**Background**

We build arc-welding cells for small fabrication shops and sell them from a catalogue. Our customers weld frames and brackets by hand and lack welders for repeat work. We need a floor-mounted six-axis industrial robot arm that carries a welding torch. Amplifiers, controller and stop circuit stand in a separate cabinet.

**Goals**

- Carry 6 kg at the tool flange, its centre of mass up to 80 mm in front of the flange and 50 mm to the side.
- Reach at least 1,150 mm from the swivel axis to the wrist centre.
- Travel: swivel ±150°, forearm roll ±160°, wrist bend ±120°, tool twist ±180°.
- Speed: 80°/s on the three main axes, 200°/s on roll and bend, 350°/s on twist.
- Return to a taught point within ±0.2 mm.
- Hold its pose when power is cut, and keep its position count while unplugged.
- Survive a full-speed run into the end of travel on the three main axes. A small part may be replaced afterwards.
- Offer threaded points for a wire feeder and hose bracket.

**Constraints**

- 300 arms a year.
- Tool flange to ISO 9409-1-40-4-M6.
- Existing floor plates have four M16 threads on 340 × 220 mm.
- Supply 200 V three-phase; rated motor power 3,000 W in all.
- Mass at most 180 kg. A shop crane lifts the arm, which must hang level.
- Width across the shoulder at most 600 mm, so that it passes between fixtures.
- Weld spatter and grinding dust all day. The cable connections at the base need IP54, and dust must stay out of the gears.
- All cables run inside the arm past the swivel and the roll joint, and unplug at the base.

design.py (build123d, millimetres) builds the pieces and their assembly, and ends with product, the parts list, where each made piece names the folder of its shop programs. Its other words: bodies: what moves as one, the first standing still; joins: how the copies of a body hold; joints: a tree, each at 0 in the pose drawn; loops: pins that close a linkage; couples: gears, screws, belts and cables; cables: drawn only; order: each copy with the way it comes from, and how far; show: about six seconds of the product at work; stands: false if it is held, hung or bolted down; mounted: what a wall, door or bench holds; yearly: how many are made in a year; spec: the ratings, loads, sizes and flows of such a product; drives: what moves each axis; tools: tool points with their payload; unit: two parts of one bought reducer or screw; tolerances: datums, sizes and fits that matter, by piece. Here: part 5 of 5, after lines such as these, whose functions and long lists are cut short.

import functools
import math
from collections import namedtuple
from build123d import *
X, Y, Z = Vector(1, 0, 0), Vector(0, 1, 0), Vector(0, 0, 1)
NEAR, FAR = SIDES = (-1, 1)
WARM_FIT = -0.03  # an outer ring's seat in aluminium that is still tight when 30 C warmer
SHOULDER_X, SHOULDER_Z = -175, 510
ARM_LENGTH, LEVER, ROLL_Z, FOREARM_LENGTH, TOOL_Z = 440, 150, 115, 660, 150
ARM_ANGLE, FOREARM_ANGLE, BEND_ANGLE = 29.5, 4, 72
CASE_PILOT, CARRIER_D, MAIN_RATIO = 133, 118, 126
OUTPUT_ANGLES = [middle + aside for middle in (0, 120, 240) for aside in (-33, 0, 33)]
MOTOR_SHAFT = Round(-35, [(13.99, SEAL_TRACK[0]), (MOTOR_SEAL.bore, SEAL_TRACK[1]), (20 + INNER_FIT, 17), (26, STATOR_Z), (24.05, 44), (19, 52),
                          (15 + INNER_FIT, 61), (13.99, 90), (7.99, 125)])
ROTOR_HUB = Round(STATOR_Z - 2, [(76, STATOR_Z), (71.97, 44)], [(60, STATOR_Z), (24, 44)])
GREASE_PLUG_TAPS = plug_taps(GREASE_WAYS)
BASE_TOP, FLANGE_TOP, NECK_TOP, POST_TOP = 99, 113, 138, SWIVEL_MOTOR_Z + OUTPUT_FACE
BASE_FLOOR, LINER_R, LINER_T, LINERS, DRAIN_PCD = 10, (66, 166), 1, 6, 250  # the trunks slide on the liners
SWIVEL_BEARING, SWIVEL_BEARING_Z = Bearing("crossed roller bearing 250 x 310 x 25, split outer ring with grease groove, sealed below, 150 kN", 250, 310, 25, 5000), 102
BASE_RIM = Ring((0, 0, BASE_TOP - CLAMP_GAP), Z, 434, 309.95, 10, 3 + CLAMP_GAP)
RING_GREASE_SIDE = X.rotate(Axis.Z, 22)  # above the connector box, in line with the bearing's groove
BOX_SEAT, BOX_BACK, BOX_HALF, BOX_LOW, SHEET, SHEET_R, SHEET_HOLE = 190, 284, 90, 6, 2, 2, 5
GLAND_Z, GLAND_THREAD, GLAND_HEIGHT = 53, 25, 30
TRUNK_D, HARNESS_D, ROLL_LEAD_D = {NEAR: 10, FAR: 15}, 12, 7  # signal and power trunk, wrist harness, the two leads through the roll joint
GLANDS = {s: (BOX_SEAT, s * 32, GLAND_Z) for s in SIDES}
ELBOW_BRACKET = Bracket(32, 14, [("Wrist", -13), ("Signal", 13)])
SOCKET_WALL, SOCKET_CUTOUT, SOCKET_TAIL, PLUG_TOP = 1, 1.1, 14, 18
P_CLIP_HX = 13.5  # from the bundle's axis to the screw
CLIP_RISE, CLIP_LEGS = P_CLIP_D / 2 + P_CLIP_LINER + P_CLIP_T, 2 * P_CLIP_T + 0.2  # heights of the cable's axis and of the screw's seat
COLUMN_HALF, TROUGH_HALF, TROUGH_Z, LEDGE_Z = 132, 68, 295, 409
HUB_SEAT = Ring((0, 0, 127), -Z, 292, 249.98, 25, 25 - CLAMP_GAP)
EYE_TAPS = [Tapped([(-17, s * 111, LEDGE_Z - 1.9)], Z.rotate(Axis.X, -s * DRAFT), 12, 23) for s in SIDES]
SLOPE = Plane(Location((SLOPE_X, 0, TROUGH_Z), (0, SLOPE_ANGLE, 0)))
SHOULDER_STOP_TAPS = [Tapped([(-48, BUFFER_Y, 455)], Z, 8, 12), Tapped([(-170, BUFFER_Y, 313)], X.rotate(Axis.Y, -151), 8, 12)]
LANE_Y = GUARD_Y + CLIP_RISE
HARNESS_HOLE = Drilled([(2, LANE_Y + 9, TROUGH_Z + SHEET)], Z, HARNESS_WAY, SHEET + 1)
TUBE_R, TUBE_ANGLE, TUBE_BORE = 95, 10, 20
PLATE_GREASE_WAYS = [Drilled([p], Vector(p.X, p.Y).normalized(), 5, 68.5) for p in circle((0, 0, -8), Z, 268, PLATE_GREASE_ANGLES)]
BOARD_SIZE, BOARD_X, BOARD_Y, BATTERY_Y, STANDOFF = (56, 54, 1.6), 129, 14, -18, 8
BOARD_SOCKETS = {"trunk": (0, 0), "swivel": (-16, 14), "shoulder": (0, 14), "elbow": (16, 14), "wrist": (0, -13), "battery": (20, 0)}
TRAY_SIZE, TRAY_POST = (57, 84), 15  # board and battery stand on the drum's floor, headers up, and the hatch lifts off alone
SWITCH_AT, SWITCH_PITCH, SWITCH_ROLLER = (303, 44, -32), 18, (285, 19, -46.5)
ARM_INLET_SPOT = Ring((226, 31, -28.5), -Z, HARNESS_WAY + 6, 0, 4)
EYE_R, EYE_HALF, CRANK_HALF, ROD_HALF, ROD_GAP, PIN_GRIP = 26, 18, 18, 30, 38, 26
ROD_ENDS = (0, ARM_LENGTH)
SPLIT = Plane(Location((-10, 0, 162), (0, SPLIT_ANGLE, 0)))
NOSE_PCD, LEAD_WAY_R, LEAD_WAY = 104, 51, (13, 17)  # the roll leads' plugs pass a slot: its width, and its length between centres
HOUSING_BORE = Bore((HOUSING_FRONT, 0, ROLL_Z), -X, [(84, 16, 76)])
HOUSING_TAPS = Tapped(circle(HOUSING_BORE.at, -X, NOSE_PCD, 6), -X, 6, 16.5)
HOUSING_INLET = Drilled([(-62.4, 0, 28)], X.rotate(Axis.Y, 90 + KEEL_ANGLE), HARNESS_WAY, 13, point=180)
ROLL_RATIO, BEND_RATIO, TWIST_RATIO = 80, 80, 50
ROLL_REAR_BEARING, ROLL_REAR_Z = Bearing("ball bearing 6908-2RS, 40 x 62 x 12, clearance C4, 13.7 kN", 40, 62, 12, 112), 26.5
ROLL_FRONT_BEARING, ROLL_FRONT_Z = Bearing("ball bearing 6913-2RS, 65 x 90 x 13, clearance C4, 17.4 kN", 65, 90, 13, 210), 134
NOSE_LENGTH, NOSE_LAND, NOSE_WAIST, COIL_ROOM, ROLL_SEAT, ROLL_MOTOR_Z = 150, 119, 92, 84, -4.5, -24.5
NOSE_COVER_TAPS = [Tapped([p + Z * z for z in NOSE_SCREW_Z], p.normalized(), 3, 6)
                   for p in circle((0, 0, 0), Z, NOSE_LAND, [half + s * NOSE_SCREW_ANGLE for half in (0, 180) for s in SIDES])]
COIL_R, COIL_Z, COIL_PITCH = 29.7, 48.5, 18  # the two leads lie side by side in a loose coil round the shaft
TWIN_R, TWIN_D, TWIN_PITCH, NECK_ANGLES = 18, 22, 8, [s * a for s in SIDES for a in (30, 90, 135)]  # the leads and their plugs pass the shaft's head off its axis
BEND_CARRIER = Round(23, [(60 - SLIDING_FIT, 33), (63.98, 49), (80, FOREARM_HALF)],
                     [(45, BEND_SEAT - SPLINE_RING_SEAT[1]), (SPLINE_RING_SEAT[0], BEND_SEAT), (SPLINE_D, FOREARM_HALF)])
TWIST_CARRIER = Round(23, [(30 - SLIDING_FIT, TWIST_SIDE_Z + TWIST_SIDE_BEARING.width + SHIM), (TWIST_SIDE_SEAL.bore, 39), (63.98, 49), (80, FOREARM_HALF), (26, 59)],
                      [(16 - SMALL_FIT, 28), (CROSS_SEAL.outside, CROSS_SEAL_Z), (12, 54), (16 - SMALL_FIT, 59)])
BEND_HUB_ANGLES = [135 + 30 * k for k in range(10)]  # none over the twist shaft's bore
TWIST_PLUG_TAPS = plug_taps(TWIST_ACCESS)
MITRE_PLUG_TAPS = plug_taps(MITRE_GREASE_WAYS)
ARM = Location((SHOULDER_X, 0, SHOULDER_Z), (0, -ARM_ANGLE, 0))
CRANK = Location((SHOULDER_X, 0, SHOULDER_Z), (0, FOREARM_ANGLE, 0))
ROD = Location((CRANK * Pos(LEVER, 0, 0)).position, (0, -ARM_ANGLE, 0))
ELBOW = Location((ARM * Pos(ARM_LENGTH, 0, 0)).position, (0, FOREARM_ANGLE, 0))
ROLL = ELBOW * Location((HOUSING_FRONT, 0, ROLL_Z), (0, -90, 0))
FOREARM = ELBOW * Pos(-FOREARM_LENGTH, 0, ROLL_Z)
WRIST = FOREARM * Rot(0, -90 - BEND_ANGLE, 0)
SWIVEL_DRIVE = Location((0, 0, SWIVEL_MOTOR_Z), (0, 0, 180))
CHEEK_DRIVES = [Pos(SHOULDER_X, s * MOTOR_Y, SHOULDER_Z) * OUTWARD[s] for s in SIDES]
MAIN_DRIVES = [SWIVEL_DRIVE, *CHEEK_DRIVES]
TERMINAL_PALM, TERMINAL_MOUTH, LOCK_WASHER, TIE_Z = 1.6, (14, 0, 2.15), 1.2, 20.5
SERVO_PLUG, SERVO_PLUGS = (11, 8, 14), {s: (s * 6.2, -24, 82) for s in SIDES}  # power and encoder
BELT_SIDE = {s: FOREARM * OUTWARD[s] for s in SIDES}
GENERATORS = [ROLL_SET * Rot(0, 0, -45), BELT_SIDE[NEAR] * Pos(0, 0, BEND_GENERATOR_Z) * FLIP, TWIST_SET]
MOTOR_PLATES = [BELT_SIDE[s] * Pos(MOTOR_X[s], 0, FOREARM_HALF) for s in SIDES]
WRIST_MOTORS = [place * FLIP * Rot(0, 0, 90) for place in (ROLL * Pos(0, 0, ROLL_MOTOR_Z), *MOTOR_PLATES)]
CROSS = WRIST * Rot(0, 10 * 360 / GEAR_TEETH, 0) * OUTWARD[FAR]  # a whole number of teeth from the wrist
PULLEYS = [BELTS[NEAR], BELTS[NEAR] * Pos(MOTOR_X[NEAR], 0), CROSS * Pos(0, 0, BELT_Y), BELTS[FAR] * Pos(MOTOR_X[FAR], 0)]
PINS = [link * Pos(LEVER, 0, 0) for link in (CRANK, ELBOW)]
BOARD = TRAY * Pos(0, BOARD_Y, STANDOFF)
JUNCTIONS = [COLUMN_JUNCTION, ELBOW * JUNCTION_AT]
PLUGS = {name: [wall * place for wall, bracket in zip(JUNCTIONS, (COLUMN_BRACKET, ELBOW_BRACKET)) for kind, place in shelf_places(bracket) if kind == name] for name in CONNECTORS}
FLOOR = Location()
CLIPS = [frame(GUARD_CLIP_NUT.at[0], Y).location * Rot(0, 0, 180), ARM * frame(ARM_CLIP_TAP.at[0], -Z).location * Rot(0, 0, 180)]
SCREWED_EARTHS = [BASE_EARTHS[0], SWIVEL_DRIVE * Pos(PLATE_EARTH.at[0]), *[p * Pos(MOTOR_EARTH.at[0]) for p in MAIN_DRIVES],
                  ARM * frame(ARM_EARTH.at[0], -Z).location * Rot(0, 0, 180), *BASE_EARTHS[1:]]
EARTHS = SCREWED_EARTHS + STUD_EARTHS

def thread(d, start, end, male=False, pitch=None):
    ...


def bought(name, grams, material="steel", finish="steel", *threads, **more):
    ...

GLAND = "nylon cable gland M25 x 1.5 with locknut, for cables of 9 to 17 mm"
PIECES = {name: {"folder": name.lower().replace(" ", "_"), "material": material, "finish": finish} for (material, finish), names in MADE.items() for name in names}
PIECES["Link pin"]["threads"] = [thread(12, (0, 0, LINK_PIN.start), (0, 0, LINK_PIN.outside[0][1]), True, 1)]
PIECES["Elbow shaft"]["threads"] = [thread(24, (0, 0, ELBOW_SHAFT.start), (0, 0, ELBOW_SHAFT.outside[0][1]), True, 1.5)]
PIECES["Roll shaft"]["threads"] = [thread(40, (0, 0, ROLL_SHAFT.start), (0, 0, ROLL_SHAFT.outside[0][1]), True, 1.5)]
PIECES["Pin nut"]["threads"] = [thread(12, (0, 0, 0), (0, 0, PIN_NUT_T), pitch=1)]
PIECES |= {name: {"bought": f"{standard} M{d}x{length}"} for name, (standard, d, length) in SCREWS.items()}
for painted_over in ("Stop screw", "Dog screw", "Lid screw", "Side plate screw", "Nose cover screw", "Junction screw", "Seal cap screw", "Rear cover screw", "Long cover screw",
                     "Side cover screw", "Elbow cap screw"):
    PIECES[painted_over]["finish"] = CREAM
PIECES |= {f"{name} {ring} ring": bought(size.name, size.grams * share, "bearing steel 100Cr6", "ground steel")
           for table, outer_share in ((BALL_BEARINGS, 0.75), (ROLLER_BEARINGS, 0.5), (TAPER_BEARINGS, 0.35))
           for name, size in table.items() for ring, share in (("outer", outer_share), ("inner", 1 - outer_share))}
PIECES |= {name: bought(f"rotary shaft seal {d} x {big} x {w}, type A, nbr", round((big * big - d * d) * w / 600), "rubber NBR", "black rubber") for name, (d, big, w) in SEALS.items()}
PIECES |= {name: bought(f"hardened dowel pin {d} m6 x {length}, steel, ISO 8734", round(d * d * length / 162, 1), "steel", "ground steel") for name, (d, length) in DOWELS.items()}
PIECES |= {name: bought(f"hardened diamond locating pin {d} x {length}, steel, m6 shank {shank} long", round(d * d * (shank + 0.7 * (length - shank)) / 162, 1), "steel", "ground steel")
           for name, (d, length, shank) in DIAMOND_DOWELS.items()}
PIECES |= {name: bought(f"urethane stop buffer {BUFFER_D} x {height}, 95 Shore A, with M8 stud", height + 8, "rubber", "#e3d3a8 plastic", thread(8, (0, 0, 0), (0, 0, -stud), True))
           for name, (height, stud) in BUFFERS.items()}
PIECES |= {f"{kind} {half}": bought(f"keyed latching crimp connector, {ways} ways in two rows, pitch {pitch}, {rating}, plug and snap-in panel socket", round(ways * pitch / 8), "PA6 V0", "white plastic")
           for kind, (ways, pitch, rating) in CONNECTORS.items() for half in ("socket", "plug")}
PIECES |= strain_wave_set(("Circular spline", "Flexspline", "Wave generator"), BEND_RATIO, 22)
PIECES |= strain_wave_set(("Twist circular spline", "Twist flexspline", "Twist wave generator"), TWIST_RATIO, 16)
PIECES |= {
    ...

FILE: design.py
    **{f"{name} socket gasket": bought(f"flange gasket for MIL-DTL-5015 shell {shell}", 2, "rubber CR", "black rubber") for name, shell in (("Base", 28), ("Power", 36))},
    "Cable gland": bought(GLAND, 13, "PA6", "light grey plastic", thread(GLAND_THREAD, (0, 0, 0), (0, 0, -8), True, 1.5)),
    "Gland nut": bought(GLAND, 2, "PA6", "light grey plastic", thread(GLAND_THREAD, (0, 0, 0), (0, 0, 6), pitch=1.5)),
    "Earth terminal": bought("bare ring terminal 2.5 mm2, M4", 0.8, "copper, tinned", "tin"),
    "Lid nut": {"bought": "CLINCH M4"},
    "Socket nut": {"bought": "CLINCH M3"},
    "Clip nut": {"bought": "CLINCH M5"},
    "Bracket nut": {"bought": "CLINCH M5"},
    "Earth stud": {"bought": "STUD M4x10"},
    "Earth nut": {"bought": "ISO4032 M4"},
    "Earth washer": bought("spring lock washer M4, DIN 7980, square section, 4.1 x 7 x 1.2", 0.2, "spring steel", "zinc steel"),
    "Tray post": bought(f"hexagon standoff M4 x {TRAY_POST}, male and female, steel", 4, "steel", "zinc steel",
                        thread(4, (0, 0, 0), (0, 0, -6), True), thread(4, (0, 0, TRAY_POST), (0, 0, TRAY_POST - 8))),
    "Limit switch": bought("overtravel limit switch with roller lever, two break contacts, 24 V 1 A", 30, "PBT-GF30", "#1c2a55 plastic"),
    "Encoder battery": bought("lithium backup cell ER14505 3.6 V in a screw-down holder with lead", 25, "ABS", "black plastic"),
    "Standoff": {"bought": f"STANDOFF M3x{STANDOFF}"},
}


def some(name, count, batch=0):
    """The names of count copies; batch 1 is the next count of them."""
    return [f"{name}-{batch * count + k + 1}" for k in range(count)]


def copy(number, *names):
    return [f"{name}-{number}" for name in names]


def both_rings(name, number=1):
    return copy(number, f"{name} outer ring", f"{name} inner ring")


def spot(place, point=(0, 0, 0)):
    return list((place * Pos(point)).position)


def way(place, direction=Z):
    return list(((place * Pos(direction)).position - place.position).normalized())


def hinge(name, on, moves, place, axis, *ends):
    return {"name": name, "type": "hinge", "on": on, "moves": moves, "at": spot(place), "axis": way(place, axis), **({"range": list(ends)} if ends else {})}


def put(copies, place=None, direction=Z, travel=70):
    return {"put": [copies] if isinstance(copies, str) else copies, **({"from": way(place, direction), "travel": travel} if place else {})}


def led_in(copies, place, *moves):
    """Several straight moves, from the copies' place outward."""
    return {"put": copies, "path": [list(Vector(way(place, move)) * move.length) for move in moves]}


def group(name, *steps):
    return {"group": name, "steps": list(steps)}


def earth_point(k):
    """Terminal, lock washer, and screw or nut."""
    studs = k + 1 - len(SCREWED_EARTHS)
    return [*copy(k + 1, "Earth terminal", "Earth washer"), f"Earth nut-{studs}" if studs > 0 else f"Earth screw-{k + 1}"]


Reducer = namedtuple("Reducer", "case output pinion")
REDUCERS = [Reducer(*[f"{name} {part}-{n}" for part in Reducer._fields]) for name, n in (("Swivel reducer", 1), ("Reducer", 1), ("Reducer", 2))]
MOUNT_PLUGS, MITRE_PLUGS, BEND_PLUGS = [some("Grease way plug", 2, batch) for batch in (3, 4, 5)]
KEY_HOLE_PLUG = "Grease way plug-13"
COLUMN_PAIRS = [copy(n, f"{kind} socket", f"{kind} plug") for kind, n in (("Motor", 1), ("Motor", 2), ("Motor", 3), ("Harness", 1))]
ELBOW_PAIRS = [copy(1, f"{kind} socket", f"{kind} plug") for kind, _ in ELBOW_BRACKET.connectors]
OUTPUT_SCREWS, HUB_SCREWS = len(OUTPUT_ANGLES), len(BEND_HUB_ANGLES)


def motor_fixed(k):
    return (copy(k + 1, "Reducer O-ring", "Motor O-ring", "Motor housing", "Stator", "Stator winding", "Motor front bearing outer ring",
                 "Motor rear bearing outer ring", "Motor seal", "End shield", "Brake body", "Motor cover", "Encoder", "Encoder cap", "Power lead bush", "Encoder lead bush", "Wave washer")
            + [REDUCERS[k].case] + earth_point(k + 2)
            + some("Motor screw", 4, k) + some("Tie screw", 4, k) + some("Brake screw", 3, k) + some("Encoder screw", 2, k) + some("Encoder cap screw", 3, k))


def motor_turning(k):
    return some("Key", 2, k) + copy(k + 1, "Motor shaft", "Rotor hub", "Rotor", "Draw screw", "Motor front bearing inner ring",
                                    "Motor rear bearing inner ring", "Brake disc", "Encoder hub", "Set screw") + [REDUCERS[k].pinion]


BODIES = {
    "base": ["Base-1"],
    "turntable": [*copy(1, "Turntable", "Swivel bearing inner ring", "Swivel plate", "Grommet", "Column bracket", "Board tray", "Hatch", "Trough cover", "Battery board", "Encoder battery",
                        "Stop tongue", "Signal trunk bush", "Power trunk bush", "Harness guard", "Harness clip", "Harness clip liner", "Clip screw", "Clip nut", "Angled nipple"),
                  *some("Guard tube", 2), *some("Stop screw", 2, 1), *some("Dog screw", 2), *some("Arm buffer", 2), *some("Lid nut", 2, 4), *some("Standpipe", 2),
                  *some("Plate screw", 12), *some("Swivel case screw", 12), *some("Eye bolt", 2), *some("Stop buffer", 2), *some("Junction screw", 2), *some("Hatch screw", 8),
                  "Hatch gasket-1", *some("Lid screw", 4, 1), *some("Slot bush", 2),
                  *some("Tray post", 2), *some("Bracket nut", 2), *sum(COLUMN_PAIRS, []),
                  *some("Standoff", 6), *some("Board screw", 6), *some("Motor adapter", 2), *some("Case screw", 24), *some("Grease nipple", 2), *some("Vent plug", 3),
                  *some("Grease way plug", 4), *some("Plate plug", 2), *earth_point(1), *motor_fixed(0), *motor_fixed(1), *motor_fixed(2)],
    "swivel rotor": motor_turning(0),
    "shoulder rotor": motor_turning(1),
    "elbow rotor": motor_turning(2),
    "lower arm": [*copy(1, "Lower arm", "Arm bearing outer ring", "Limit switch", "Reducer output"), *copy(2, "Reducer end cap", "Grommet", "Harness clip", "Harness clip liner", "Clip screw"),
                  "Output dowel-1", *earth_point(5), *some("Arm buffer", 2, 1), *some("Arm screw", OUTPUT_SCREWS), *some("Thread insert", OUTPUT_SCREWS), *some("Switch screw", 2),
                  *some("Elbow bearing outer ring", 2), *some("Elbow seal", 2), *some("Elbow cap", 2), *some("Elbow cap screw", 6)],
    "crank": [*copy(1, "Crank", "Crank spacer", "Arm bearing inner ring", "Crank dowel"), "Reducer output-2", "Reducer end cap-3", *some("Crank screw", OUTPUT_SCREWS),
              *some("Pin bearing outer ring", 2), *some("Pin seal", 2)],
    "link rod": ["Link rod-1", *some("Link pin", 2), *some("Pin nut", 2), *some("Pin bearing inner ring", 4), *some("Pin collar", 4), *some("Pin spacer", 2), *some("Flush nipple", 3)[1:]],
    "upper arm": [*copy(1, "Elbow housing", "Elbow shaft", "Elbow locknut", "Rear cover", "Roll nose", "Roll rear bearing outer ring", "Roll front bearing outer ring", "Seal cap",
                        "Roll seal", "Roll motor mount", "Wrist motor", "Circular spline", "Cable tie", "Spline seat", "Input seal", "Elbow bracket"), "Grommet-3",
                  *MOUNT_PLUGS, KEY_HOLE_PLUG, *some("Pin seal", 2, 1), *some("Seat screw", 4), *some("Bracket nut", 2, 1), *sum(ELBOW_PAIRS, []),
                  *some("Elbow spacer", 2), *some("Elbow bearing inner ring", 2), *some("Pin bearing outer ring", 2, 1), *some("Junction screw", 2, 1), *some("Rear cover screw", 2),
                  *some("Long cover screw", 2), *some("Side plate", 2), *some("Side plate screw", 8), *some("Blanking screw", 4), *some("Nose screw", 6), *some("Nose cover", 2),
                  *some("Nose cover screw", 8), *some("Seal cap screw", 6), *some("Mount screw", 4), *some("Wrist motor screw", 2), *some("Spline screw", 12)],
    "roll rotor": ["Wrist motor shaft-1", "Wave generator-1", "Set screw-4"],
    "forearm": [*copy(1, "Forearm", "Blanking plug", "Roll shaft", "Roll rear bearing inner ring", "Roll front bearing inner ring", "Roll locknut", "Flexspline", "Flexspline clamp", "Bend belt",
                      "Twist belt", "Bend carrier", "Twist carrier", "Input cover", "Bend bearing inner ring", "Wrist side bearing inner ring", "Wrist shim", "Twin bush", "Forearm dowel"),
                *copy(2, "Circular spline", "Wrist motor"), "Wrist motor-3", *some("Wrist motor screw", 6)[2:], *some("Flexspline screw", 6), *some("Forearm screw", 6),
                *some("Side cover", 2), *some("Side cover screw", 16), *some("Motor plate", 2), *some("Tension screw", 8), *some("Carrier screw", 16),
                *some("Input cover screw", 12), *some("Pulley bearing outer ring", 3), *some("Flexspline dowel", 3), *BEND_PLUGS,
                *some("Spline O-ring", 2), "Input seal-2", "Cross shaft seal-1"],
    "bend rotor": ["Wrist motor shaft-2", "Pulley-2", "Set screw-10"],
    "bend input": [*copy(1, "Bend shaft", "Pulley", "Pilot bearing inner ring", "Pulley bearing inner ring"), "Wave generator-2", "Set screw-5", "Set screw-9"],
    "wrist": [*copy(1, "Wrist body", "Wrist barrel", "Wrist nose", "Bend bearing outer ring", "Wrist side bearing outer ring", "Pilot bearing outer ring", "Circlip",
                    "Twist circular spline", "Tool bearing outer ring", "Tool seal", "Bend hub", "Bend seal", "Wrist side seal"),
              *copy(2, "Flexspline", "Flexspline clamp"), *some("Grease way plug", 2, 2), *MITRE_PLUGS, *some("Hub screw", HUB_SCREWS),
              *some("Flexspline screw", 6, 1), *some("Twist shaft bearing outer ring", 2), *some("Spline screw", 12, 1), *some("Barrel screw", 4), *some("Flexspline dowel", 3, 1)],
    "twist rotor": ["Wrist motor shaft-3", "Pulley-4", "Set screw-12"],
    "cross shaft": ["Cross shaft-1", "Pulley-3", "Mitre gear-2", "Set screw-8", "Set screw-11", *some("Pulley bearing inner ring", 3)[1:]],
    "twist input": [*copy(1, "Twist shaft", "Mitre gear", "Twist wave generator"), "Set screw-6", "Set screw-7", *some("Twist shaft bearing inner ring", 2)],
    "flange": [*copy(1, "Tool flange", "Output hub", "Tool bearing inner ring", "Twist flexspline"), "Flexspline clamp-3", *some("Output screw", 6), *some("Flange dowel", 3)],
}

PRESSED = [
    ("Swivel seal-1", "Flange ring-1"), ("Plate plug-1", "Swivel plate-1"), ("Plate plug-2", "Swivel plate-1"), ("Clip nut-1", "Harness guard-1"),
    ("Signal trunk bush-1", "Guard tube-1"), ("Power trunk bush-1", "Guard tube-2"), ("Twin bush-1", "Roll shaft-1"),
    *zip(some("Grommet", 3), copy(1, "Trough cover", "Lower arm", "Elbow housing")),
    *zip(some("Lid nut", 10), ["Box frame-1"] * 4 + ["Connector lid-1"] * 4 + ["Trough cover-1"] * 2),
    *zip(some("Earth stud", 2), copy(1, "Connector box", "Connector lid")),
    *zip(some("Flush nipple", 3), ["Flange ring-1", *some("Link pin", 2)]),
    *zip(some("Bracket nut", 4), ["Column bracket-1"] * 2 + ["Elbow bracket-1"] * 2),
    *zip(some("Input seal", 2), copy(1, "Roll motor mount", "Input cover")),
    ("Bend seal-1", "Wrist body-1"), ("Wrist side seal-1", "Wrist body-1"), ("Cross shaft seal-1", "Twist carrier-1"),
    *[(f"Roll {end} bearing {ring} ring-1", host) for end in ("rear", "front") for ring, host in (("outer", "Roll nose-1"), ("inner", "Roll shaft-1"))],
    *zip(some("Flexspline dowel", 6), ["Roll shaft-1"] * 3 + ["Bend hub-1"] * 3),
    *[(small, host) for name, count, host in (("Standoff", 6, "Board tray-1"), ("Socket nut", 4, "Connector lid-1"), ("Flange dowel", 3, "Tool flange-1")) for small in some(name, count)],
    *[copy(n, *pair) for n in (1, 2, 3) for pair in (
        ("Rotor hub", "Motor shaft"), ("Motor seal", "Motor housing"), ("Motor front bearing inner ring", "Motor shaft"), ("Motor rear bearing inner ring", "Motor shaft"),
        ("Power lead bush", "Motor cover"), ("Encoder lead bush", "Encoder cap"))],
    *zip(some("Reducer end cap", 3), [reducer.output for reducer in REDUCERS]),
    *[(f"{name}-{n}", "Lower arm-1") for name in ("Elbow bearing outer ring", "Elbow seal") for n in (1, 2)],
    *[pair for name in ("Pin bearing outer ring", "Pin seal") for pair in zip(some(name, 4), copy(1, "Crank", "Crank", "Elbow housing", "Elbow housing"))],
    *zip(some("Pulley bearing outer ring", 3), copy(1, "Input cover", "Twist carrier", "Twist carrier")),
    *[(ring, "Twist shaft-1") for ring in some("Twist shaft bearing inner ring", 2)],
    ("Arm bearing outer ring-1", "Lower arm-1"), ("Output dowel-1", "Lower arm-1"), ("Bend bearing outer ring-1", "Wrist body-1"),
    ("Wrist side bearing outer ring-1", "Wrist body-1"), ("Pilot bearing outer ring-1", "Flexspline clamp-2"),
    ("Roll seal-1", "Seal cap-1"), ("Tool seal-1", "Wrist nose-1"), ("Crank dowel-1", "Crank-1"), ("Forearm dowel-1", "Roll shaft-1"),
]
BONDED = [  # retaining compound; contact adhesive under the liners; silicone under the slot bushes
    *[copy(n, *pair) for n in (1, 2, 3) for pair in (("Stator", "Motor housing"), ("Rotor", "Rotor hub"), ("Motor front bearing outer ring", "Motor housing"))],
    *zip(some("Pulley bearing inner ring", 3), copy(1, "Bend shaft", "Cross shaft", "Cross shaft")),
    *[(liner, "Base-1") for liner in some("Floor liner", LINERS)],
    *[(bush, "Turntable-1") for bush in some("Slot bush", 2)],
]
WELDED = [("Connector box-1", "Box frame-1"), ("Connector box-1", "Gland plate-1"), ("Box frame-1", "Gland plate-1")]
SNAPPED = [("Blanking plug-1", "Forearm-1"), *[(socket, host) for pairs, host in ((COLUMN_PAIRS, "Column bracket-1"), (ELBOW_PAIRS, "Elbow bracket-1")) for socket, _ in pairs]]


def earth_steps(k):
    return [put(name, EARTHS[k], Z, 70 if k < len(SCREWED_EARTHS) else 30) for name in earth_point(k)]


def plug_steps(holes, place, batch, name="Grease way plug"):
    return [put(plug, place, hole.up) for plug, hole in zip(some(name, 2, batch), holes)]


def reducer_steps(k, direction, travel):
    p, n = MAIN_DRIVES[k], k + 1
    return [group(f"reducer {n}", put([REDUCERS[k].case, REDUCERS[k].output]), put(f"Reducer end cap-{n}", p, -Z)), put(f"@reducer {n}", p, direction, travel)]


def motor_steps(k):
    """A main motor is built on the bench, then set on its seat."""
    p, n = MAIN_DRIVES[k], k + 1
    return [
        group(f"motor {n}", put(f"Motor housing-{n}"), put(copy(n, "Stator", "Stator winding"), p),
              group(f"rotor {n}", put(f"Motor shaft-{n}"), put(f"Rotor hub-{n}", p, Z, 120), put(f"Rotor-{n}", p, Z, 120),
                    put(both_rings("Motor front bearing", n), p, -Z), put(both_rings("Motor rear bearing", n), p, Z, 90)),
              put(f"@rotor {n}", p, Z, 110), put(f"Motor seal-{n}", p, -Z), put(f"Wave washer-{n}", p), put(f"End shield-{n}", p, Z, 90),
              *earth_steps(k + 2), put(some("Key", 2, k), p, X, 90),
              put(copy(n, "Brake body", "Brake disc"), p), put(some("Brake screw", 3, k), p, Z, 80), put(f"Motor cover-{n}", p, Z, 80), put(some("Tie screw", 4, k), p, Z, 90),
              put(copy(n, "Encoder", "Encoder hub"), p), put(some("Encoder screw", 2, k), p), put(f"Set screw-{n}", p, X, 80),
              put(f"Encoder cap-{n}", p), put(some("Encoder cap screw", 3, k), p), put(copy(n, "Power lead bush", "Encoder lead bush"), p, X),
              put(REDUCERS[k].pinion, p, -Z), put(f"Draw screw-{n}", p, -Z), put(f"Motor O-ring-{n}", p, -Z)),
        *([put(f"@motor {n}", p, Z, 150), put(some("Motor screw", 4, k), p, Z, 170)] if k else
          [led_in(copies, FLOOR, Z * 194, X * 320) for copies in ([f"@motor {n}"], some("Motor screw", 4))])]


def cheek_steps(k, output_screws):
    """Reducer, adapter and motor go into a cheek from outside."""
    p, n = MAIN_DRIVES[k], k + 1
    return [
        *reducer_steps(k, Z, 180), put(some(output_screws, OUTPUT_SCREWS), p, Z, 220), put(f"Reducer O-ring-{n}", p, Z, 120),
        group(f"adapter {k}", put(f"Motor adapter-{k}"), *plug_steps(GREASE_PLUG_TAPS, p, k - 1), put(copy(k, "Grease nipple", "Vent plug"), p)),
        put(f"@adapter {k}", p, Z, 120), put(some("Case screw", 12, k - 1), p, Z, 150), *motor_steps(k)]


def pin_bearing_steps(k):
    return [put(f"Pin spacer-{k + 1}", PINS[k], Y),
            *[put(names, PINS[k], Y * s) for s, n in zip(SIDES, (2 * k + 1, 2 * k + 2)) for names in (both_rings("Pin bearing", n), f"Pin seal-{n}", f"Pin collar-{n}")]]


def bracket_group(k, name, pairs):
    return group(name.lower(), put(f"{name}-1"), put(some("Bracket nut", 2, k), JUNCTIONS[k]), *[put(pair, JUNCTIONS[k], Y) for pair in pairs])


def belt_steps(k, belt):
    """A wrist motor on its plate, its belt, and the cover over them."""
    p, n = MOTOR_PLATES[k], k + 2
    return [
        group(f"wrist motor {n}", put(f"Motor plate-{k + 1}"), put(copy(n, "Wrist motor", "Wrist motor shaft"), p, -Z), put(some("Wrist motor screw", 2, k + 1), p, -Z, 120),
              put(f"Pulley-{2 * k + 2}", p), put(f"Set screw-{2 * k + 10}", p, X)),
        put(f"@wrist motor {n}", p, Z, 130), put(some("Tension screw", 4, k), p), {"put": [belt], "in_place": "wound"},  # an endless belt, slipped over the pulleys
        put(f"Side cover-{k + 1}", p), put(some("Side cover screw", 8, k), p)]


BEND_SIDE, TWIST_SIDE, SEAM = BELT_SIDE[NEAR], BELT_SIDE[FAR], ELBOW * SPLIT.location
ORDER = [
    put("Base-1"), *[led_in([liner], Rot(0, 0, 360 * k / LINERS), Z * 30, X * -40, Z * 80) for k, liner in enumerate(some("Floor liner", LINERS))],
    group("turntable", put("Turntable-1"), put("Stop tongue-1", FLOOR, -Z, 90), put(some("Stop screw", 2, 1), FLOOR, -Z, 100),
          put("Stop buffer-1", FLOOR, Y, 200), put("Stop buffer-2", FLOOR, -Y, 200), put("Dog screw-1", FLOOR, -Y, 170), put("Dog screw-2", FLOOR, Y, 170),
          *[put(buffer, FLOOR, tap.up, 170) for buffer, tap in zip(some("Arm buffer", 2), SHOULDER_STOP_TAPS)],
          bracket_group(0, "Column bracket", COLUMN_PAIRS), led_in(["@column bracket"], FLOOR, Y * -90, Z * 110, X * 300), put(some("Junction screw", 2), FLOOR, Y, 80),
          group("flange ring", put("Flange ring-1"), put("Swivel seal-1", FLOOR), put("Flush nipple-1", FLOOR, RING_GREASE_SIDE)),
          put("@flange ring", FLOOR, -Z), put([*both_rings("Swivel bearing"), "Swivel bearing seal-1"], FLOOR, -Z),
          group("swivel drive", put("Swivel plate-1"), *plug_steps(PLATE_GREASE_WAYS, SWIVEL_DRIVE, 0, "Plate plug"), put(some("Guard tube", 2) + some("Standpipe", 2), FLOOR),
                put("Vent plug-3", FLOOR), put(copy(1, "Signal trunk bush", "Power trunk bush"), FLOOR, -Z),
                *earth_steps(1), put("Reducer O-ring-1", FLOOR, -Z), *reducer_steps(0, -Z, 70), put(some("Swivel case screw", 12), FLOOR, -Z, 80)),
          put("@swivel drive", FLOOR, -Z, 170), put(some("Plate screw", 12), FLOOR, -Z, 90), led_in(["Angled nipple-1"], FLOOR, Z * 12, Vector(25, 15), Z * 80), *motor_steps(0)),
    put("@turntable", FLOOR, Z, 90), *[led_in(some("Ring screw", 6, k), FLOOR, Z * 40, Y * s * 250) for k, s in enumerate(SIDES)],
    put(some("Post screw", OUTPUT_SCREWS), FLOOR, -Z),
    led_in(["Stop block-1"], FLOOR, Z * 30, X * -100), led_in(some("Stop screw", 2), FLOOR, Z * 70, X * -100),
    *[put(eye, FLOOR, tap.up) for eye, tap in zip(some("Eye bolt", 2), EYE_TAPS)],
    group("box", put("Box frame-1"), put(some("Lid nut", 4), FLOOR, -X, 110), put("Gland plate-1", FLOOR, Z, 100), put("Connector box-1", FLOOR, Z, 100),
          put("Earth stud-1", FLOOR, Y), *earth_steps(8),
          put(some("Cable gland", 2), FLOOR, -X), put(some("Gland nut", 2), FLOOR, X, 110)),
    put("@box", FLOOR, X), put(some("Box screw", 4), FLOOR, X, 110), *earth_steps(0), *earth_steps(6), *earth_steps(7), put("Lid gasket-1", FLOOR, X),
    group("lid", put("Connector lid-1"), put(some("Socket nut", 4) + some("Lid nut", 4, 1), FLOOR, -X, 100), put("Earth stud-2", FLOOR, X), *earth_steps(9),
          put(copy(1, "Base socket gasket", "Power socket gasket"), FLOOR, X), put(copy(1, "Base socket", "Power socket"), FLOOR, X),
          put(some("Socket screw", 4) + some("Power socket screw", 4), FLOOR, X)),
    put("@lid", FLOOR, X, 110), put(some("Lid screw", 4), FLOOR, X),
    group("trough cover", put("Trough cover-1"), put(some("Lid nut", 2, 4), FLOOR, -Z), put("Grommet-1", FLOOR),
          group("guard", put("Harness guard-1"), put("Clip nut-1", FLOOR, -Y), put(copy(1, "Harness clip", "Harness clip liner"), FLOOR, Y), put("Clip screw-1", FLOOR, Y)),
          put("@guard", FLOOR), put(some("Hatch screw", 2, 2), FLOOR, Z, 130)),
    led_in(["@trough cover"], FLOOR, Z * 5, X * 400), put(some("Hatch screw", 2), FLOOR, Z, 320), put(some("Hatch screw", 2, 1), FLOOR, SLOPE.z_dir, 170),
    put(some("Tray post", 2), FLOOR, Z, 100), group("tray", put("Board tray-1"), put(some("Standoff", 6), FLOOR, -Z)), led_in(["@tray"], FLOOR, Z * 15, X * 1.5, Z * 80),
    put(some("Hatch screw", 2, 3), FLOOR, Z, 100), put(copy(1, "Battery board", "Encoder battery"), FLOOR, Z, 100), put(some("Board screw", 6), FLOOR, Z, 100),
    put("Hatch gasket-1", FLOOR), put("Hatch-1", FLOOR), put(some("Lid screw", 4, 1), FLOOR, Z, 320),
    group("lower arm", put("Lower arm-1"), put(both_rings("Arm bearing"), ARM, Y), put(["Grommet-2", "Limit switch-1", *some("Arm buffer", 2, 1)], ARM, -Z),
          put(copy(2, "Harness clip", "Harness clip liner"), ARM, -Z), put([*some("Switch screw", 2), "Clip screw-2"], ARM, -Z), *earth_steps(5),
          put(["Elbow seal-1", "Output dowel-1", *some("Thread insert", OUTPUT_SCREWS)], ARM, -Y), put("Elbow seal-2", ARM, Y),
          group("crank", put("Crank-1"), *pin_bearing_steps(0)), put("@crank", CRANK, -Z, 150), put("Crank spacer-1", ARM, Y), put("Crank dowel-1", ARM, Y)),
    put("@lower arm", FLOOR, Z, 250), *cheek_steps(1, "Arm screw"), *cheek_steps(2, "Crank screw"),
    *[led_in([bush], FLOOR, Z * 20, Y * s * 150) for s, bush in zip(SIDES, some("Slot bush", 2))],
    group("upper arm", put("Elbow housing-1"), *pin_bearing_steps(1),
          bracket_group(1, "Elbow bracket", ELBOW_PAIRS), led_in(["@elbow bracket"], SEAM, Y * 25, Z * 90), put(some("Junction screw", 2, 1), ELBOW, -Y),
          put(some("Blanking screw", 4), ELBOW), put("Grommet-3", ELBOW, HOUSING_INLET.up),
          group("roll unit", put("Roll nose-1"),
                group("roll shaft", put("Roll shaft-1"), put(both_rings("Roll front bearing"), ROLL, -Z, 140),
                      put(some("Flexspline dowel", 3), ROLL, -Z), put(copy(1, "Forearm dowel", "Twin bush"), ROLL)),
                put("@roll shaft", ROLL, Z, 150), put(both_rings("Roll rear bearing"), ROLL, -Z), put("Roll locknut-1", ROLL, -Z),
                put("Spline seat-1", ROLL, -Z), put(some("Seat screw", 4), ROLL, -Z),
                put("Flexspline-1", ROLL, -Z), put("Flexspline clamp-1", ROLL, -Z), put(some("Flexspline screw", 6), ROLL, -Z),
                put("Circular spline-1", ROLL, -Z), put(some("Spline screw", 12), ROLL, -Z),
                group("roll motor", put("Roll motor mount-1"), put("Input seal-1", ROLL), put(copy(1, "Wrist motor", "Wrist motor shaft"), ROLL, -Z), put(some("Wrist motor screw", 2), ROLL, -Z, 120),
                      put("Wave generator-1", ROLL), put("Set screw-4", GENERATORS[0], X), put(KEY_HOLE_PLUG, GENERATORS[0], X), put(MOUNT_PLUGS, ROLL, -Z, 30)),
                put("@roll motor", ROLL, -Z), put(some("Mount screw", 4), ROLL, -Z, 130)),
          put("@roll unit", ROLL, Z, 140), *[led_in([screw], ELBOW, X * -30, p - HOUSING_BORE.at) for screw, p in zip(some("Nose screw", 6), HOUSING_TAPS.at)],
          group("seal cap", put("Seal cap-1"), put("Roll seal-1", ROLL)), put("@seal cap", ROLL), put(some("Seal cap screw", 6), ROLL), {"put": ["Cable tie-1"], "in_place": "tied"},
          put("Nose cover-1", ROLL, X), put("Nose cover-2", ROLL, -X), *[put(some("Nose cover screw", 2, k), ROLL, taps.up) for k, taps in enumerate(NOSE_COVER_TAPS)]),
    put("@upper arm", ELBOW, Z, 150),
    *[put(names, ELBOW, Y * s) for s, n in zip(SIDES, (1, 2)) for names in (f"Elbow spacer-{n}", both_rings("Elbow bearing", n))],
    put("Elbow shaft-1", ELBOW, Y, 160), put("Elbow locknut-1", ELBOW, -Y),
    *[put(names, ELBOW, Y * s) for k, s in enumerate(SIDES) for names in (f"Elbow cap-{k + 1}", some("Elbow cap screw", 3, k), f"Side plate-{k + 1}", some("Side plate screw", 4, k))],
    put("Link rod-1", ROD, Vector(1, 0, 0.2)) | {"turn": {"at": spot(ROD), "axis": list(Y), "angle": 20}}, put(some("Link pin", 2), ROD, -Y), put(some("Pin nut", 2), ROD, Y, 20),
    put(some("Flush nipple", 3)[1:], ROD, -Y, 20),
    put("Rear cover-1", SEAM), put(some("Rear cover screw", 2) + some("Long cover screw", 2), SEAM, Z, 100),
    put("Forearm-1", ROLL), put(some("Forearm screw", 6), ROLL, Z, 480), put("Blanking plug-1", ROLL, Z, 200),
    group("wrist", put("Wrist body-1"), *[put(plug, WRIST, tap.up) for plug, tap in zip(MITRE_PLUGS, MITRE_PLUG_TAPS)],
          group("bend hub", put("Bend hub-1"), put(some("Flexspline dowel", 3, 1), BEND_SIDE)), put("@bend hub", BEND_SIDE), put(some("Hub screw", HUB_SCREWS), BEND_SIDE),
          group("twist shaft", put("Twist shaft-1"), put(both_rings("Twist shaft bearing"), WRIST, -Z), put(both_rings("Twist shaft bearing", 2), WRIST),
                put("Mitre gear-1", WRIST, -Z), put("Set screw-7", WRIST, X)),
          put("@twist shaft", WRIST), put("Circlip-1", WRIST), put("Twist wave generator-1", WRIST), put("Set screw-6", WRIST, X), *plug_steps(TWIST_PLUG_TAPS, WRIST, 2),
          group("tool end", put("Wrist nose-1"), put("Tool seal-1", WRIST), put(both_rings("Tool bearing"), WRIST, -Z), put("Tool flange-1", WRIST), put("Output hub-1", WRIST, -Z),
                put(some("Flange dowel", 3), WRIST, -Z), put("Twist flexspline-1", WRIST, -Z), put("Flexspline clamp-3", WRIST, -Z), put(some("Output screw", 6), WRIST, -Z),
                put("Wrist barrel-1", WRIST, -Z), put("Twist circular spline-1", WRIST, -Z), put(some("Spline screw", 12, 1), WRIST, -Z)),
          put("@tool end", WRIST), put(some("Barrel screw", 4), WRIST, Z, 100),  # the twist shaft is turned slowly while its generator enters the meshed cup
          put(both_rings("Bend bearing"), BEND_SIDE), put("Bend seal-1", BEND_SIDE), put(both_rings("Wrist side bearing"), TWIST_SIDE), put("Wrist side seal-1", TWIST_SIDE)),
    put("@wrist", FOREARM, -X, 120), put("Bend carrier-1", BEND_SIDE), put(some("Carrier screw", 8), BEND_SIDE),
    group("twist carrier", put("Twist carrier-1"), put(["Wrist shim-1", "Cross shaft seal-1"], TWIST_SIDE, -Z),
          put(both_rings("Pulley bearing", 2), TWIST_SIDE), put(both_rings("Pulley bearing", 3), TWIST_SIDE, -Z),
          put("Cross shaft-1", TWIST_SIDE), put("Mitre gear-2", TWIST_SIDE, -Z), put("Set screw-8", CROSS, X), put("Pulley-3", TWIST_SIDE), put("Set screw-11", CROSS, X)),
    put("@twist carrier", TWIST_SIDE), put(some("Carrier screw", 8, 1), TWIST_SIDE),
    put("Flexspline-2", BEND_SIDE), put("Flexspline clamp-2", BEND_SIDE), put(some("Flexspline screw", 6, 1), BEND_SIDE), put(both_rings("Pilot bearing"), BEND_SIDE),
    put("Spline O-ring-1", BEND_SIDE), put("Circular spline-2", BEND_SIDE),
    group("bend shaft", put("Bend shaft-1"), put("Wave generator-2", BEND_SIDE), put("Set screw-5", BEND_SIDE, X)), put("@bend shaft", BEND_SIDE),
    group("input cover", put("Input cover-1"), put(both_rings("Pulley bearing"), BEND_SIDE, -Z), put(copy(2, "Input seal", "Spline O-ring"), BEND_SIDE, -Z),
          put(BEND_PLUGS, BEND_SIDE)), put("@input cover", BEND_SIDE),
    put(some("Input cover screw", 12), BEND_SIDE), put("Pulley-1", BEND_SIDE), put("Set screw-9", BEND_SIDE, X),
    *belt_steps(0, "Bend belt-1"), *belt_steps(1, "Twist belt-1"),
]


def run(body, place, *points):
    """Points of a cable on one link: (x, y, z) and its heading there."""
    return [[body, spot(place, point), way(place, Vector(heading))] for point, heading in points]


def cable(d, *runs, finish="black rubber"):
    return {"d": d, "finish": finish, "through": [point for part in runs for point in part]}


def backward(points):
    return [[body, at, [-v for v in heading]] for body, at, heading in points[::-1]]


def from_board(socket, aside=0):
    return run("turntable", BOARD, *[(Vector(BOARD_SOCKETS[socket]) + (aside, 0, BOARD_SIZE[2] + z), Z) for z in (0, 8)])


def to_socket(body, kind, k=0):
    return run(body, PLUGS[kind][k], ((0, 0, -SOCKET_TAIL), Z))


def from_plug(body, kind, k=0):
    return run(body, PLUGS[kind][k], ((0, 0, PLUG_TOP), Z))


def to_servo(body, k, s, heading):
    return run(body, WRIST_MOTORS[k], (Vector(SERVO_PLUGS[s]) - heading * abs(heading.dot(Vector(SERVO_PLUG))) / 2, heading))


def loose_cores(s, aside=0, pitch=16):
    """From a base socket to its gland, in a loop that lets the lid come off."""
    y, r = GLANDS[s][1], 25
    loop = [(Vector(239, y + aside + s * (pitch * (1 - a / 360) - 2), 37) + (Z * r).rotate(Axis.Y, -a), Vector(-2 * math.pi * r, -s * pitch).rotate(Axis.Y, -a)) for a in range(0, 361, 90)]
    return run("base", FLOOR, ((BOX_BACK - 10, y + aside + s * 0.65 * pitch, 59), -X), *loop, ((BOX_SEAT + 10, y + aside / 2, GLAND_Z), -X))

def trunk(s):
    """From its gland, in a rolling loop between the base's wall and the post, and up its guard tube, whose bush grips it."""
    outer, inner, turn, z = 164, 70, 148, BASE_FLOOR + LINER_T + TRUNK_D[s] / 2
    bend = (outer - inner) / 2

    def about(angle, radius, heading, ahead=0, height=z):
        return [Vector(x, s * y, up) for x, y, up in (Vector(radius, ahead, height).rotate(Axis.Z, angle), heading.rotate(Axis.Z, angle))]

    return (run("base", FLOOR, *[(Vector(GLANDS[s]) + X * x, -X) for x in (10, -GLAND_HEIGHT)], ((113, s * 77, 40), (0, s, -0.29)),
                about(64, outer, Y), about(105, outer, Y), about(turn, outer, Y), about(turn, inner + bend, -X, bend), about(turn, inner, -Y), about(100, inner, -Y))
            + run("turntable", FLOOR, about(52.5, inner, -Y), about(52.5, inner, -Y, -13), about(TUBE_ANGLE, TUBE_R, Z, height=70), about(TUBE_ANGLE, TUBE_R, Z, height=112)))


def shoulder_loop():
    """From its plug in the column through the trough cover to the lower arm. Between its two clips the loop is 380 long and rolls behind the guard;
    the arm, fully forward, draws 372 over its hub."""
    x, y, z = HARNESS_HOLE.at[0]
    held = [((along, P_CLIP_HX, CLIP_RISE), X) for along in (-6, 6)]
    return (from_plug("turntable", "Harness") + run("turntable", FLOOR, ((13, 79, 258), (-0.6, -1, 0.5)), ((x, y, z - 5), Z), ((3, 56, 344), (0, -0.1, 1))) + run("turntable", CLIPS[0], *held)
            + run("turntable", Pos(0, LANE_Y, 0), ((-88, 0, 343.5), -Z), ((-128, 0, 303.5), -X), ((-178, 0, 303.5), -X), ((-228, 0, 353.5), Z), ((-195, 0, 400.5), (0.94, 0, 0.34)))
            + run("lower arm", CLIPS[1], *[(point, -heading) for point, heading in held[::-1]]) + run("lower arm", ARM, ((110, LANE_Y, -80), (1, 0, 0.1))))


def wrist_harness():
    """On through the lower arm into the elbow housing's keel. The elbow draws 145 from the loop inside the arm."""
    return (shoulder_loop() + run("lower arm", ARM, ((186, 37, -72), (1, -0.15, 0)), *[(Vector(ARM_INLET_SPOT.at) + Z * z, Z) for z in (-3, 8)],
                                  ((187, 33, 18), (-1, 0.1, 0)), ((150, 38, 20), -X), ((112, 0, 22), -Y), ((150, -38, 24), X), ((335, -2, 47), (1, 0.1, 0.18)))
            + run("upper arm", ELBOW, *[(Vector(HOUSING_INLET.at[0]) + HOUSING_INLET.up * z, -HOUSING_INLET.up) for z in (2, -10)]) + KEEL_FAN)


def roll_coil(s):
    """From its plug in the elbow into the nose, and out through the bush in the roll shaft's head. At the ends of the roll its three turns
    tighten to R 25 and open to R 36; they would touch the shaft at 250 degrees and the nose at 220."""
    kind, slack, entry, leaving = {
        NEAR: ("Wrist", [((105, -31, 135), (1, 0, 0.8)), ((155, 1, 85), (-1, 0, -0.8)), ((104, 0, 66), (-1, 0, -0.2))], ((-28, -18, 48), (1, -0.6, 0)), ((-22, -5, 124), (0.5, -0.1, 0.9))),
        FAR: ("Signal", [((99, -27, 146), (0.9, 0.2, 0.3)), ((155, 3, 95), (-0.6, 0.3, -0.8)), ((111, 20, 68), (-1, 0.4, -0.2))], ((-32, -11, 56), (0.9, -1, 0.2)), ((-24, 3, 128), (0.5, -0.2, 0.9)))}[s]
    coil = [(Vector(-COIL_R, 0, COIL_Z + s * 3.6 + COIL_PITCH * a / 360).rotate(Axis.Z, a), Vector(0, -1, 0.1).rotate(Axis.Z, a)) for a in range(60, 1080, 60)]
    tied = [((-r, s * ROLL_LEAD_D / 2, z), Z) for r, z in ((LEAD_WAY_R, -23), ((NOSE_WAIST + ROLL_LEAD_D) / 2, TIE_Z + 3.5))]
    return (from_plug("upper arm", kind) + run("upper arm", ELBOW, *slack) + run("upper arm", ROLL, *tied, entry, *coil[:9])
            + run("forearm", ROLL, *coil[9:], leaving, *[((-TWIN_R, s * TWIN_PITCH / 2, z), Z) for z in (150, 195)]))


def earthed(body, k, heading=X):
    return run(body, EARTHS[k], (TERMINAL_MOUTH, heading))


# Supply, all from the cabinet through the two base sockets; its stop circuit cuts motor power and the brakes' 24 V on two channels
#   200 V three-phase from six servo amplifiers: swivel, shoulder and elbow motors 5 A (14 A peak), wrist motors 0.9 A (2.8 A peak)
#     Power trunk: loose high-flex cores of 2.2 in a sleeve, 25 x 1 mm2 (18 phases, earth, brake pair, four for the switch); 5 A/mm2 and 5 W/m at rated current
#     It fans out in the drum, where earth and brake pair are spliced, to three 6-way motor sockets (13 A, peaks of 3 s) and the harness's 16-way socket (5 A)
#     Wrist harness: 16 x 0.5 mm2 of 1.5 (9 phases, earth, brake pair, switch) and a screened encoder lead of 5, in a sleeve, to the elbow's 12-way and 10-way sockets
#     Roll leads, screened and rated for torsion: 9 x 0.25 mm2 of 1.3 (6 phases, earth, brake pair), and 4 pairs of 0.14 mm2 (5 V, battery, two encoders' data)
#     Harness and leads are made up on the bench and threaded with their plugs on; the trunks go down with crimped contacts, which latch into the base sockets
#   24 V, 3.5 A from the brake relay: three brakes of 20 W and three of 6 W, on two cores of each motor's cable; the overtravel switch goes to the stop circuit
#   5 V, 0.6 A from a regulated 1 A supply that senses at the battery board: signal trunk, battery board, then a lead to each encoder; 3.6 V from the battery keeps their counts
#   Earth: from the power socket to base, box and lid, through the trunk to the turntable, through the harness to the lower arm, and in each motor's cable
#     to its frame; every terminal lies on bare metal under a lock washer
DRUM_FAN, KEEL_FAN = run("turntable", FLOOR, ((72, 80, 163), (-1, 1, 0))), run("upper arm", ELBOW, ((8, -9, 45), (1, -0.3, 0.1)))  # where the sleeves end
EARTH_GREEN = "#7fae2a plastic"
CABLES = [
    cable(3, earthed("base", 0), run("base", FLOOR, ((204, 52, 84), (1, 0.5, -0.4)), ((218, 75, 45), -Z), ((238, 76, 24), X), ((257, 72, 52), Z), ((BOX_BACK - 10, 52, 70), X)),
          finish=EARTH_GREEN),  # earth, base
    cable(3, earthed("base", 6), run("base", FLOOR, ((206, 22, 88), X), ((248, 60, 86), Y)), earthed("base", 8, -X), finish=EARTH_GREEN),  # earth, box
    cable(3, earthed("base", 7), run("base", FLOOR, ((205, -13, 86), X), ((250, -4, 66), -Z), ((228, 2, 48), -X), ((212, 6, 32), -Z), ((230, 8, 16), X), ((268, 8, 19), X)),
          earthed("base", 9, -X), finish=EARTH_GREEN),  # earth, lid
    cable(2, earthed("turntable", 1), run("turntable", FLOOR, ((13, 90, 137), Z)), backward(DRUM_FAN), finish=EARTH_GREEN),  # earth, turntable
    cable(2, shoulder_loop(), earthed("lower arm", 5, -X), finish=EARTH_GREEN),  # earth, lower arm: a core of the wrist harness
    *[cable(2, earthed("turntable", k), run("turntable", p, ((38, 34, 69), (1, -1, 0.1)), ((49, 8, 73), (0.2, -1, 0)), ((57, 1, 73), X)), finish=EARTH_GREEN)  # earth, main motors
      for k, p in enumerate(MAIN_DRIVES, 2)],
    *[cable(1.8, run("turntable", p, ((60, y, 72), -X), ((50, y, 62), -Z), ((50, y, 50.5), -Z))) for p in MAIN_DRIVES for y in (-2, 0, 2)],  # three phases, to the windings
    *[cable(7, loose_cores(FAR, aside, 24)) for aside in (-8, 0, 8)],  # power trunk, out of its sleeve, in three bundles
    cable(TRUNK_D[FAR], trunk(FAR), run("turntable", FLOOR, ((87, 53, 160), (-0.3, 1, 0.3))), DRUM_FAN),  # power trunk
    cable(8, DRUM_FAN, run("turntable", FLOOR, ((58, 91, 161), (-1, 0.6, -0.1))), to_socket("turntable", "Harness")),  # its cores for the wrist harness
    *[cable(6, DRUM_FAN, run("turntable", FLOOR, point), to_socket("turntable", "Motor", k))  # and for the main motors
      for k, point in enumerate([((-9, 122, 157), (-1, -0.3, -0.1)), ((8, 111, 150), (-1, -0.1, 0.2)), ((29, 98, 153), (-1, 0.2, 0.1))])],
    cable(8, loose_cores(NEAR)),  # signal trunk, stripped to its screen
    cable(TRUNK_D[NEAR], trunk(NEAR), run("turntable", FLOOR, ((82, -29, 180), Z), ((108, -9, 213), (1, 1, 0))), backward(from_board("trunk"))),  # signal trunk
    cable(7, from_plug("turntable", "Motor"),  # swivel motor and brake
          run("turntable", FLOOR, ((-72, 100, 269), (-0.9, 0, 0.8)), ((-139, 28, 198), (0.7, -0.8, -0.7)), ((-86, 0, 179), X), ((-56, 0, 179), X))),
    cable(5, from_board("swivel"),  # swivel encoder
          run("turntable", FLOOR, ((89, 10, 211), (-0.9, -0.7, 0.2)), ((54, -26, 221), (-0.7, -0.8, 0.2)), ((-26, -80, 232), (-0.7, -0.4, 0)), ((-122, -28, 236), (0.5, 1, 0)),
              ((-78, 0, 236), X), ((-55, 0, 236), X), ((-20, 0, 224), (1, 0, -0.3)))),
    *[cable(7, from_plug("turntable", "Motor", k),  # shoulder and elbow motors and brakes
            run("turntable", FLOOR, *points, ((-80, s * 103, 390), Z), ((-80, s * 103, 414), Z), ((-79, s * 147, 450), (0, s, 0.4)), ((-78, s * 187, 487), Z),
                ((-102, s * 187, SHOULDER_Z), -X), ((-119, s * 187, SHOULDER_Z), -X)))
      for k, s, points in ((1, NEAR, [((-62, 79, 277), (-0.9, -0.7, 0.4)), ((-113, 0, 265), (-0.2, -1, -0.3)), ((-95, -103, 311), (0.3, -0.2, 1))]), (2, FAR, [((-48, 104, 307), (-0.6, 0, 0.9))]))],
    *[cable(5, from_board(name),  # shoulder and elbow encoders
            run("turntable", FLOOR, *points, ((-67, s * 103, 390), Z), ((-67, s * 103, 416), Z),
                ((-72, s * 135, 495), (-0.2, s, 1)), ((-84, s * 222, SHOULDER_Z + 6), Y * s), ((-107, s * 244, SHOULDER_Z), -X), ((-120, s * 244, SHOULDER_Z), -X),
                ((-155, s * 232, SHOULDER_Z), (-1, -s * 0.3, 0))), finish="#9a4a3a plastic")
      for name, s, points in (
          ("shoulder", NEAR, [((136, 16, 214), (0.4, -0.7, 0.8)), ((139, -59, 206), (-0.5, -1, -0.5)), ((19, -109, 203), (-0.9, 0, 0.4)), ((-51, -105, 272), (-0.3, 0, 0.9))]),
          ("elbow", FAR, [((125, 55, 212), (-0.7, 0.9, 0.1)), ((56, 106, 221), (-1, 0.4, 0.6)), ((-14, 113, 287), (-0.7, -0.1, 0.8))]))],
    cable(5, from_board("wrist"),  # wrist encoders, in the harness's sleeve from the trough cover on
          run("turntable", FLOOR, ((101, 10, 203), (-1, 0.6, 0)), ((61, 48, 214), (-0.8, 0.6, 0.5)), ((20, 61, 247), (-0.7, 0, 0.8))), wrist_harness()[2:], to_socket("upper arm", "Signal")),
    *[cable(1.5, from_board("battery", s), run("turntable", BOARD, ((20 + s, -14, 20), -Y), ((20 + s, -38, 13), -Y)), finish=colour)  # battery leads
      for s, colour in zip(SIDES, ("red plastic", "black plastic"))],
    cable(HARNESS_D, wrist_harness(), finish="grey plastic"),
    cable(3, shoulder_loop(), run("lower arm", ARM, ((225, 52, -48), (1, 0, 0.25)), (Vector(SWITCH_AT) + (-15, 3, -6), X))),  # overtravel switch: four cores of the wrist harness
    cable(7, KEEL_FAN, run("upper arm", ELBOW, ((43, -17, 49), (1, -0.5, 0.3))), to_socket("upper arm", "Wrist")),  # the harness's motor cores
    *[cable(5, from_plug("upper arm", kind), run("upper arm", ELBOW, point), to_servo("upper arm", 0, s, -Z))  # roll motor and brake, and its encoder
      for s, kind, point in ((NEAR, "Wrist", ((75, -10, 149), (-0.9, 0.7, 0.5))), (FAR, "Signal", ((48, -12, 142), (-1, 0.7, 0))))],
    *[cable(ROLL_LEAD_D, roll_coil(s)) for s in SIDES],  # roll leads: power, and encoders
    *[cable(4.5, roll_coil(s)[-1:], run("forearm", FOREARM, ((315, s * 4, -31), -X), ((262, 8 + s * 6, -29), (-1, 0.4, 0.2))), to_servo("forearm", 1, s, Y)) for s in SIDES],  # bend motor
    *[cable(4.5, roll_coil(s)[-1:], to_servo("forearm", 2, s, Y)) for s in SIDES],  # twist motor
]

TOLERANCES = {name: {"features": [{"at": [0, 0, z], "d": d, "size": band}]} for name, z, d, band in (  # bearing seats, a register and the rotor's press fit
    ("Bend carrier", 28, BEND_CARRIER.outside[0][0], [-0.008, 0.012]), ("Twist carrier", 28, TWIST_CARRIER.outside[0][0], [-0.005, 0.012]),
    ("Rotor hub", 30, ROTOR_HUB.inside[-1][0], [0, 0.021]), ("Motor shaft", 30, MOTOR_SHAFT.outside[4][0], [0, 0.015]),
    ("Base", BASE_TOP + 1, BASE_RIM.inner, [-0.06, 0]), ("Flange ring", FLANGE_TOP, SWIVEL_BEARING.outside, [0, 0.06]), ("Turntable", FLANGE_TOP, HUB_SEAT.inner, [-0.05, 0]))}
TOLERANCES["Turntable"]["features"] += [  # the reducers' pilots: the second is set true to the first with a probe
    {"at": [SHOULDER_X, s * (TROUGH_HALF + 7), SHOULDER_Z], "d": CASE_PILOT, "position": 0.07} for s in SIDES]
TOLERANCES["Roll nose"] = {"features": [{"at": [0, 0, z + 5], "d": size.outside + WARM_FIT, "size": "h6"}
                                        for size, z in ((ROLL_REAR_BEARING, ROLL_REAR_Z), (ROLL_FRONT_BEARING, ROLL_FRONT_Z))]}
TOLERANCES["Link rod"] = {"features": [{"at": [x, s * ROD_GAP / 2, 12], "place": 0.04} for x in ROD_ENDS for s in SIDES]}  # the forks' inner faces

LEAN_BACK = 90 - ARM_ANGLE
product = {
    "name": "Six-axis industrial robot arm for arc welding, 6 kg, with parallel link",
    "yearly": 300,
    "pieces": PIECES,
    "bodies": BODIES,
    "joins": [[a, b, how] for how, pairs in (("press", PRESSED), ("glue", BONDED), ("weld", WELDED), ("snap", SNAPPED), ("tie", [("Cable tie-1", "Roll nose-1")])) for a, b in pairs],
    "joints": [
        hinge("swivel", "base", "turntable", FLOOR, Z, -170, 170),  # the buffers meet the stop block at 171
        # The controller keeps the crank 25 to 150 degrees from the lower arm, and the switch is touched at 24.8 and 150.2; each range is given in all
        hinge("shoulder", "turntable", "lower arm", ARM, -Y, LEAN_BACK - 90, LEAN_BACK + 150),
        hinge("elbow", "turntable", "crank", CRANK, Y, -150 - FOREARM_ANGLE, 120 - FOREARM_ANGLE),
        hinge("elbow pivot", "lower arm", "upper arm", ELBOW, Y),
        hinge("rod pivot", "crank", "link rod", ROD, Y),
        hinge("roll", "upper arm", "forearm", ROLL, Z, -180, 180),
        hinge("bend", "forearm", "wrist", FOREARM, Y, BEND_ANGLE - 135, BEND_ANGLE + 135),
        hinge("twist", "wrist", "flange", WRIST, Z, -200, 200),
        hinge("swivel rotor", "turntable", "swivel rotor", SWIVEL_DRIVE, Z),
        hinge("shoulder rotor", "turntable", "shoulder rotor", CHEEK_DRIVES[0], Z),
        hinge("elbow rotor", "turntable", "elbow rotor", CHEEK_DRIVES[1], Z),
        hinge("roll rotor", "upper arm", "roll rotor", ROLL, Z),
        hinge("bend input", "forearm", "bend input", PULLEYS[0], -Z),
        hinge("bend rotor", "forearm", "bend rotor", PULLEYS[1], -Z),
        hinge("twist input", "wrist", "twist input", WRIST, Z),
        hinge("cross shaft", "wrist", "cross shaft", FOREARM, Y),  # its bearings are in the forearm; its turn is counted from the wrist
        hinge("twist rotor", "forearm", "twist rotor", PULLEYS[3], Z),
    ],
    "loops": [{"between": ["link rod", "upper arm"], "at": spot(PINS[1]), "axis": list(Y)}],
    "couples": [
        {"follows": "swivel rotor", "drive": "swivel", "ratio": -MAIN_RATIO, "between": copy(1, "Swivel reducer pinion", "Swivel reducer output"), "unit": True},
        {"follows": "shoulder rotor", "drive": "shoulder", "ratio": MAIN_RATIO, "between": copy(1, "Reducer pinion", "Reducer output"), "unit": True},
        {"follows": "elbow rotor", "drive": "elbow", "ratio": MAIN_RATIO, "between": copy(2, "Reducer pinion", "Reducer output"), "unit": True},
        {"follows": "roll rotor", "drive": "roll", "ratio": -ROLL_RATIO, "between": copy(1, "Wave generator", "Flexspline"), "unit": True},
        {"follows": "bend input", "drive": "bend", "ratio": -BEND_RATIO, "between": copy(2, "Wave generator", "Flexspline"), "unit": True},
        {"follows": "bend rotor", "drive": "bend input", "between": ["Pulley-2", "Pulley-1"], "belt": "Bend belt-1"},
        {"follows": "twist input", "drive": "twist", "ratio": -TWIST_RATIO, "between": copy(1, "Twist wave generator", "Twist flexspline"), "unit": True},
        {"follows": "cross shaft", "drive": "twist input", "ratio": -1, "between": ["Mitre gear-2", "Mitre gear-1"]},
        {"follows": "twist rotor", "drive": "cross shaft", "between": ["Pulley-4", "Pulley-3"], "belt": "Twist belt-1"},
    ],
    "drives": [  # main axes 4.3 N m x 126 x 0.75, wrist 0.32 N m x ratio x 0.75; the peaks are the reducers' limits
        *[{"joint": joint, "by": copy(n, "Stator", "Rotor"), "rated": 400, "peak": 1000, "speed": speed, "brake": True}
          for n, joint, speed in ((1, "swivel", 110), (2, "shoulder", 90), (3, "elbow", 110))],
        *[{"joint": joint, "by": copy(n, "Wrist motor", "Wrist motor shaft"), "rated": 19, "peak": 43, "speed": 240, "brake": True} for n, joint in ((1, "roll"), (2, "bend"))],
        {"joint": "twist", "by": copy(3, "Wrist motor", "Wrist motor shaft"), "rated": 11, "peak": 34, "speed": 400, "brake": True, "with": "bend"},
    ],
    "tools": [{"on": "Tool flange-1", "at": spot(WRIST, (0, 0, TOOL_Z)), "payload_kg": 6}],
    "cables": CABLES,
    "order": ORDER,
    "show": [
        {"move": {"swivel": -35, "shoulder": 60, "elbow": 10, "roll": 0, "bend": 60, "twist": 0}, "seconds": 1.3},
        {"move": {"swivel": -45, "shoulder": 95, "elbow": -20, "roll": 50, "bend": 20, "twist": -110}, "seconds": 1.1},
        {"move": {"swivel": 45, "shoulder": 95, "elbow": -20, "roll": -50, "bend": 20, "twist": 110}, "seconds": 2.4, "steady": True},
        {"move": {"swivel": 0, "shoulder": 0, "elbow": 0, "roll": 0, "bend": 0, "twist": 0}, "seconds": 1.7},
    ],
    "tolerances": TOLERANCES,
    "stands": False,  # it is bolted to the floor of a fenced cell
    "mounted": ["Base-1"],
    "spec": {"grams": 150000, "volts": 200, "watts": 3000, "mates": [["Tool flange-1", "PCD 40"]]},
}
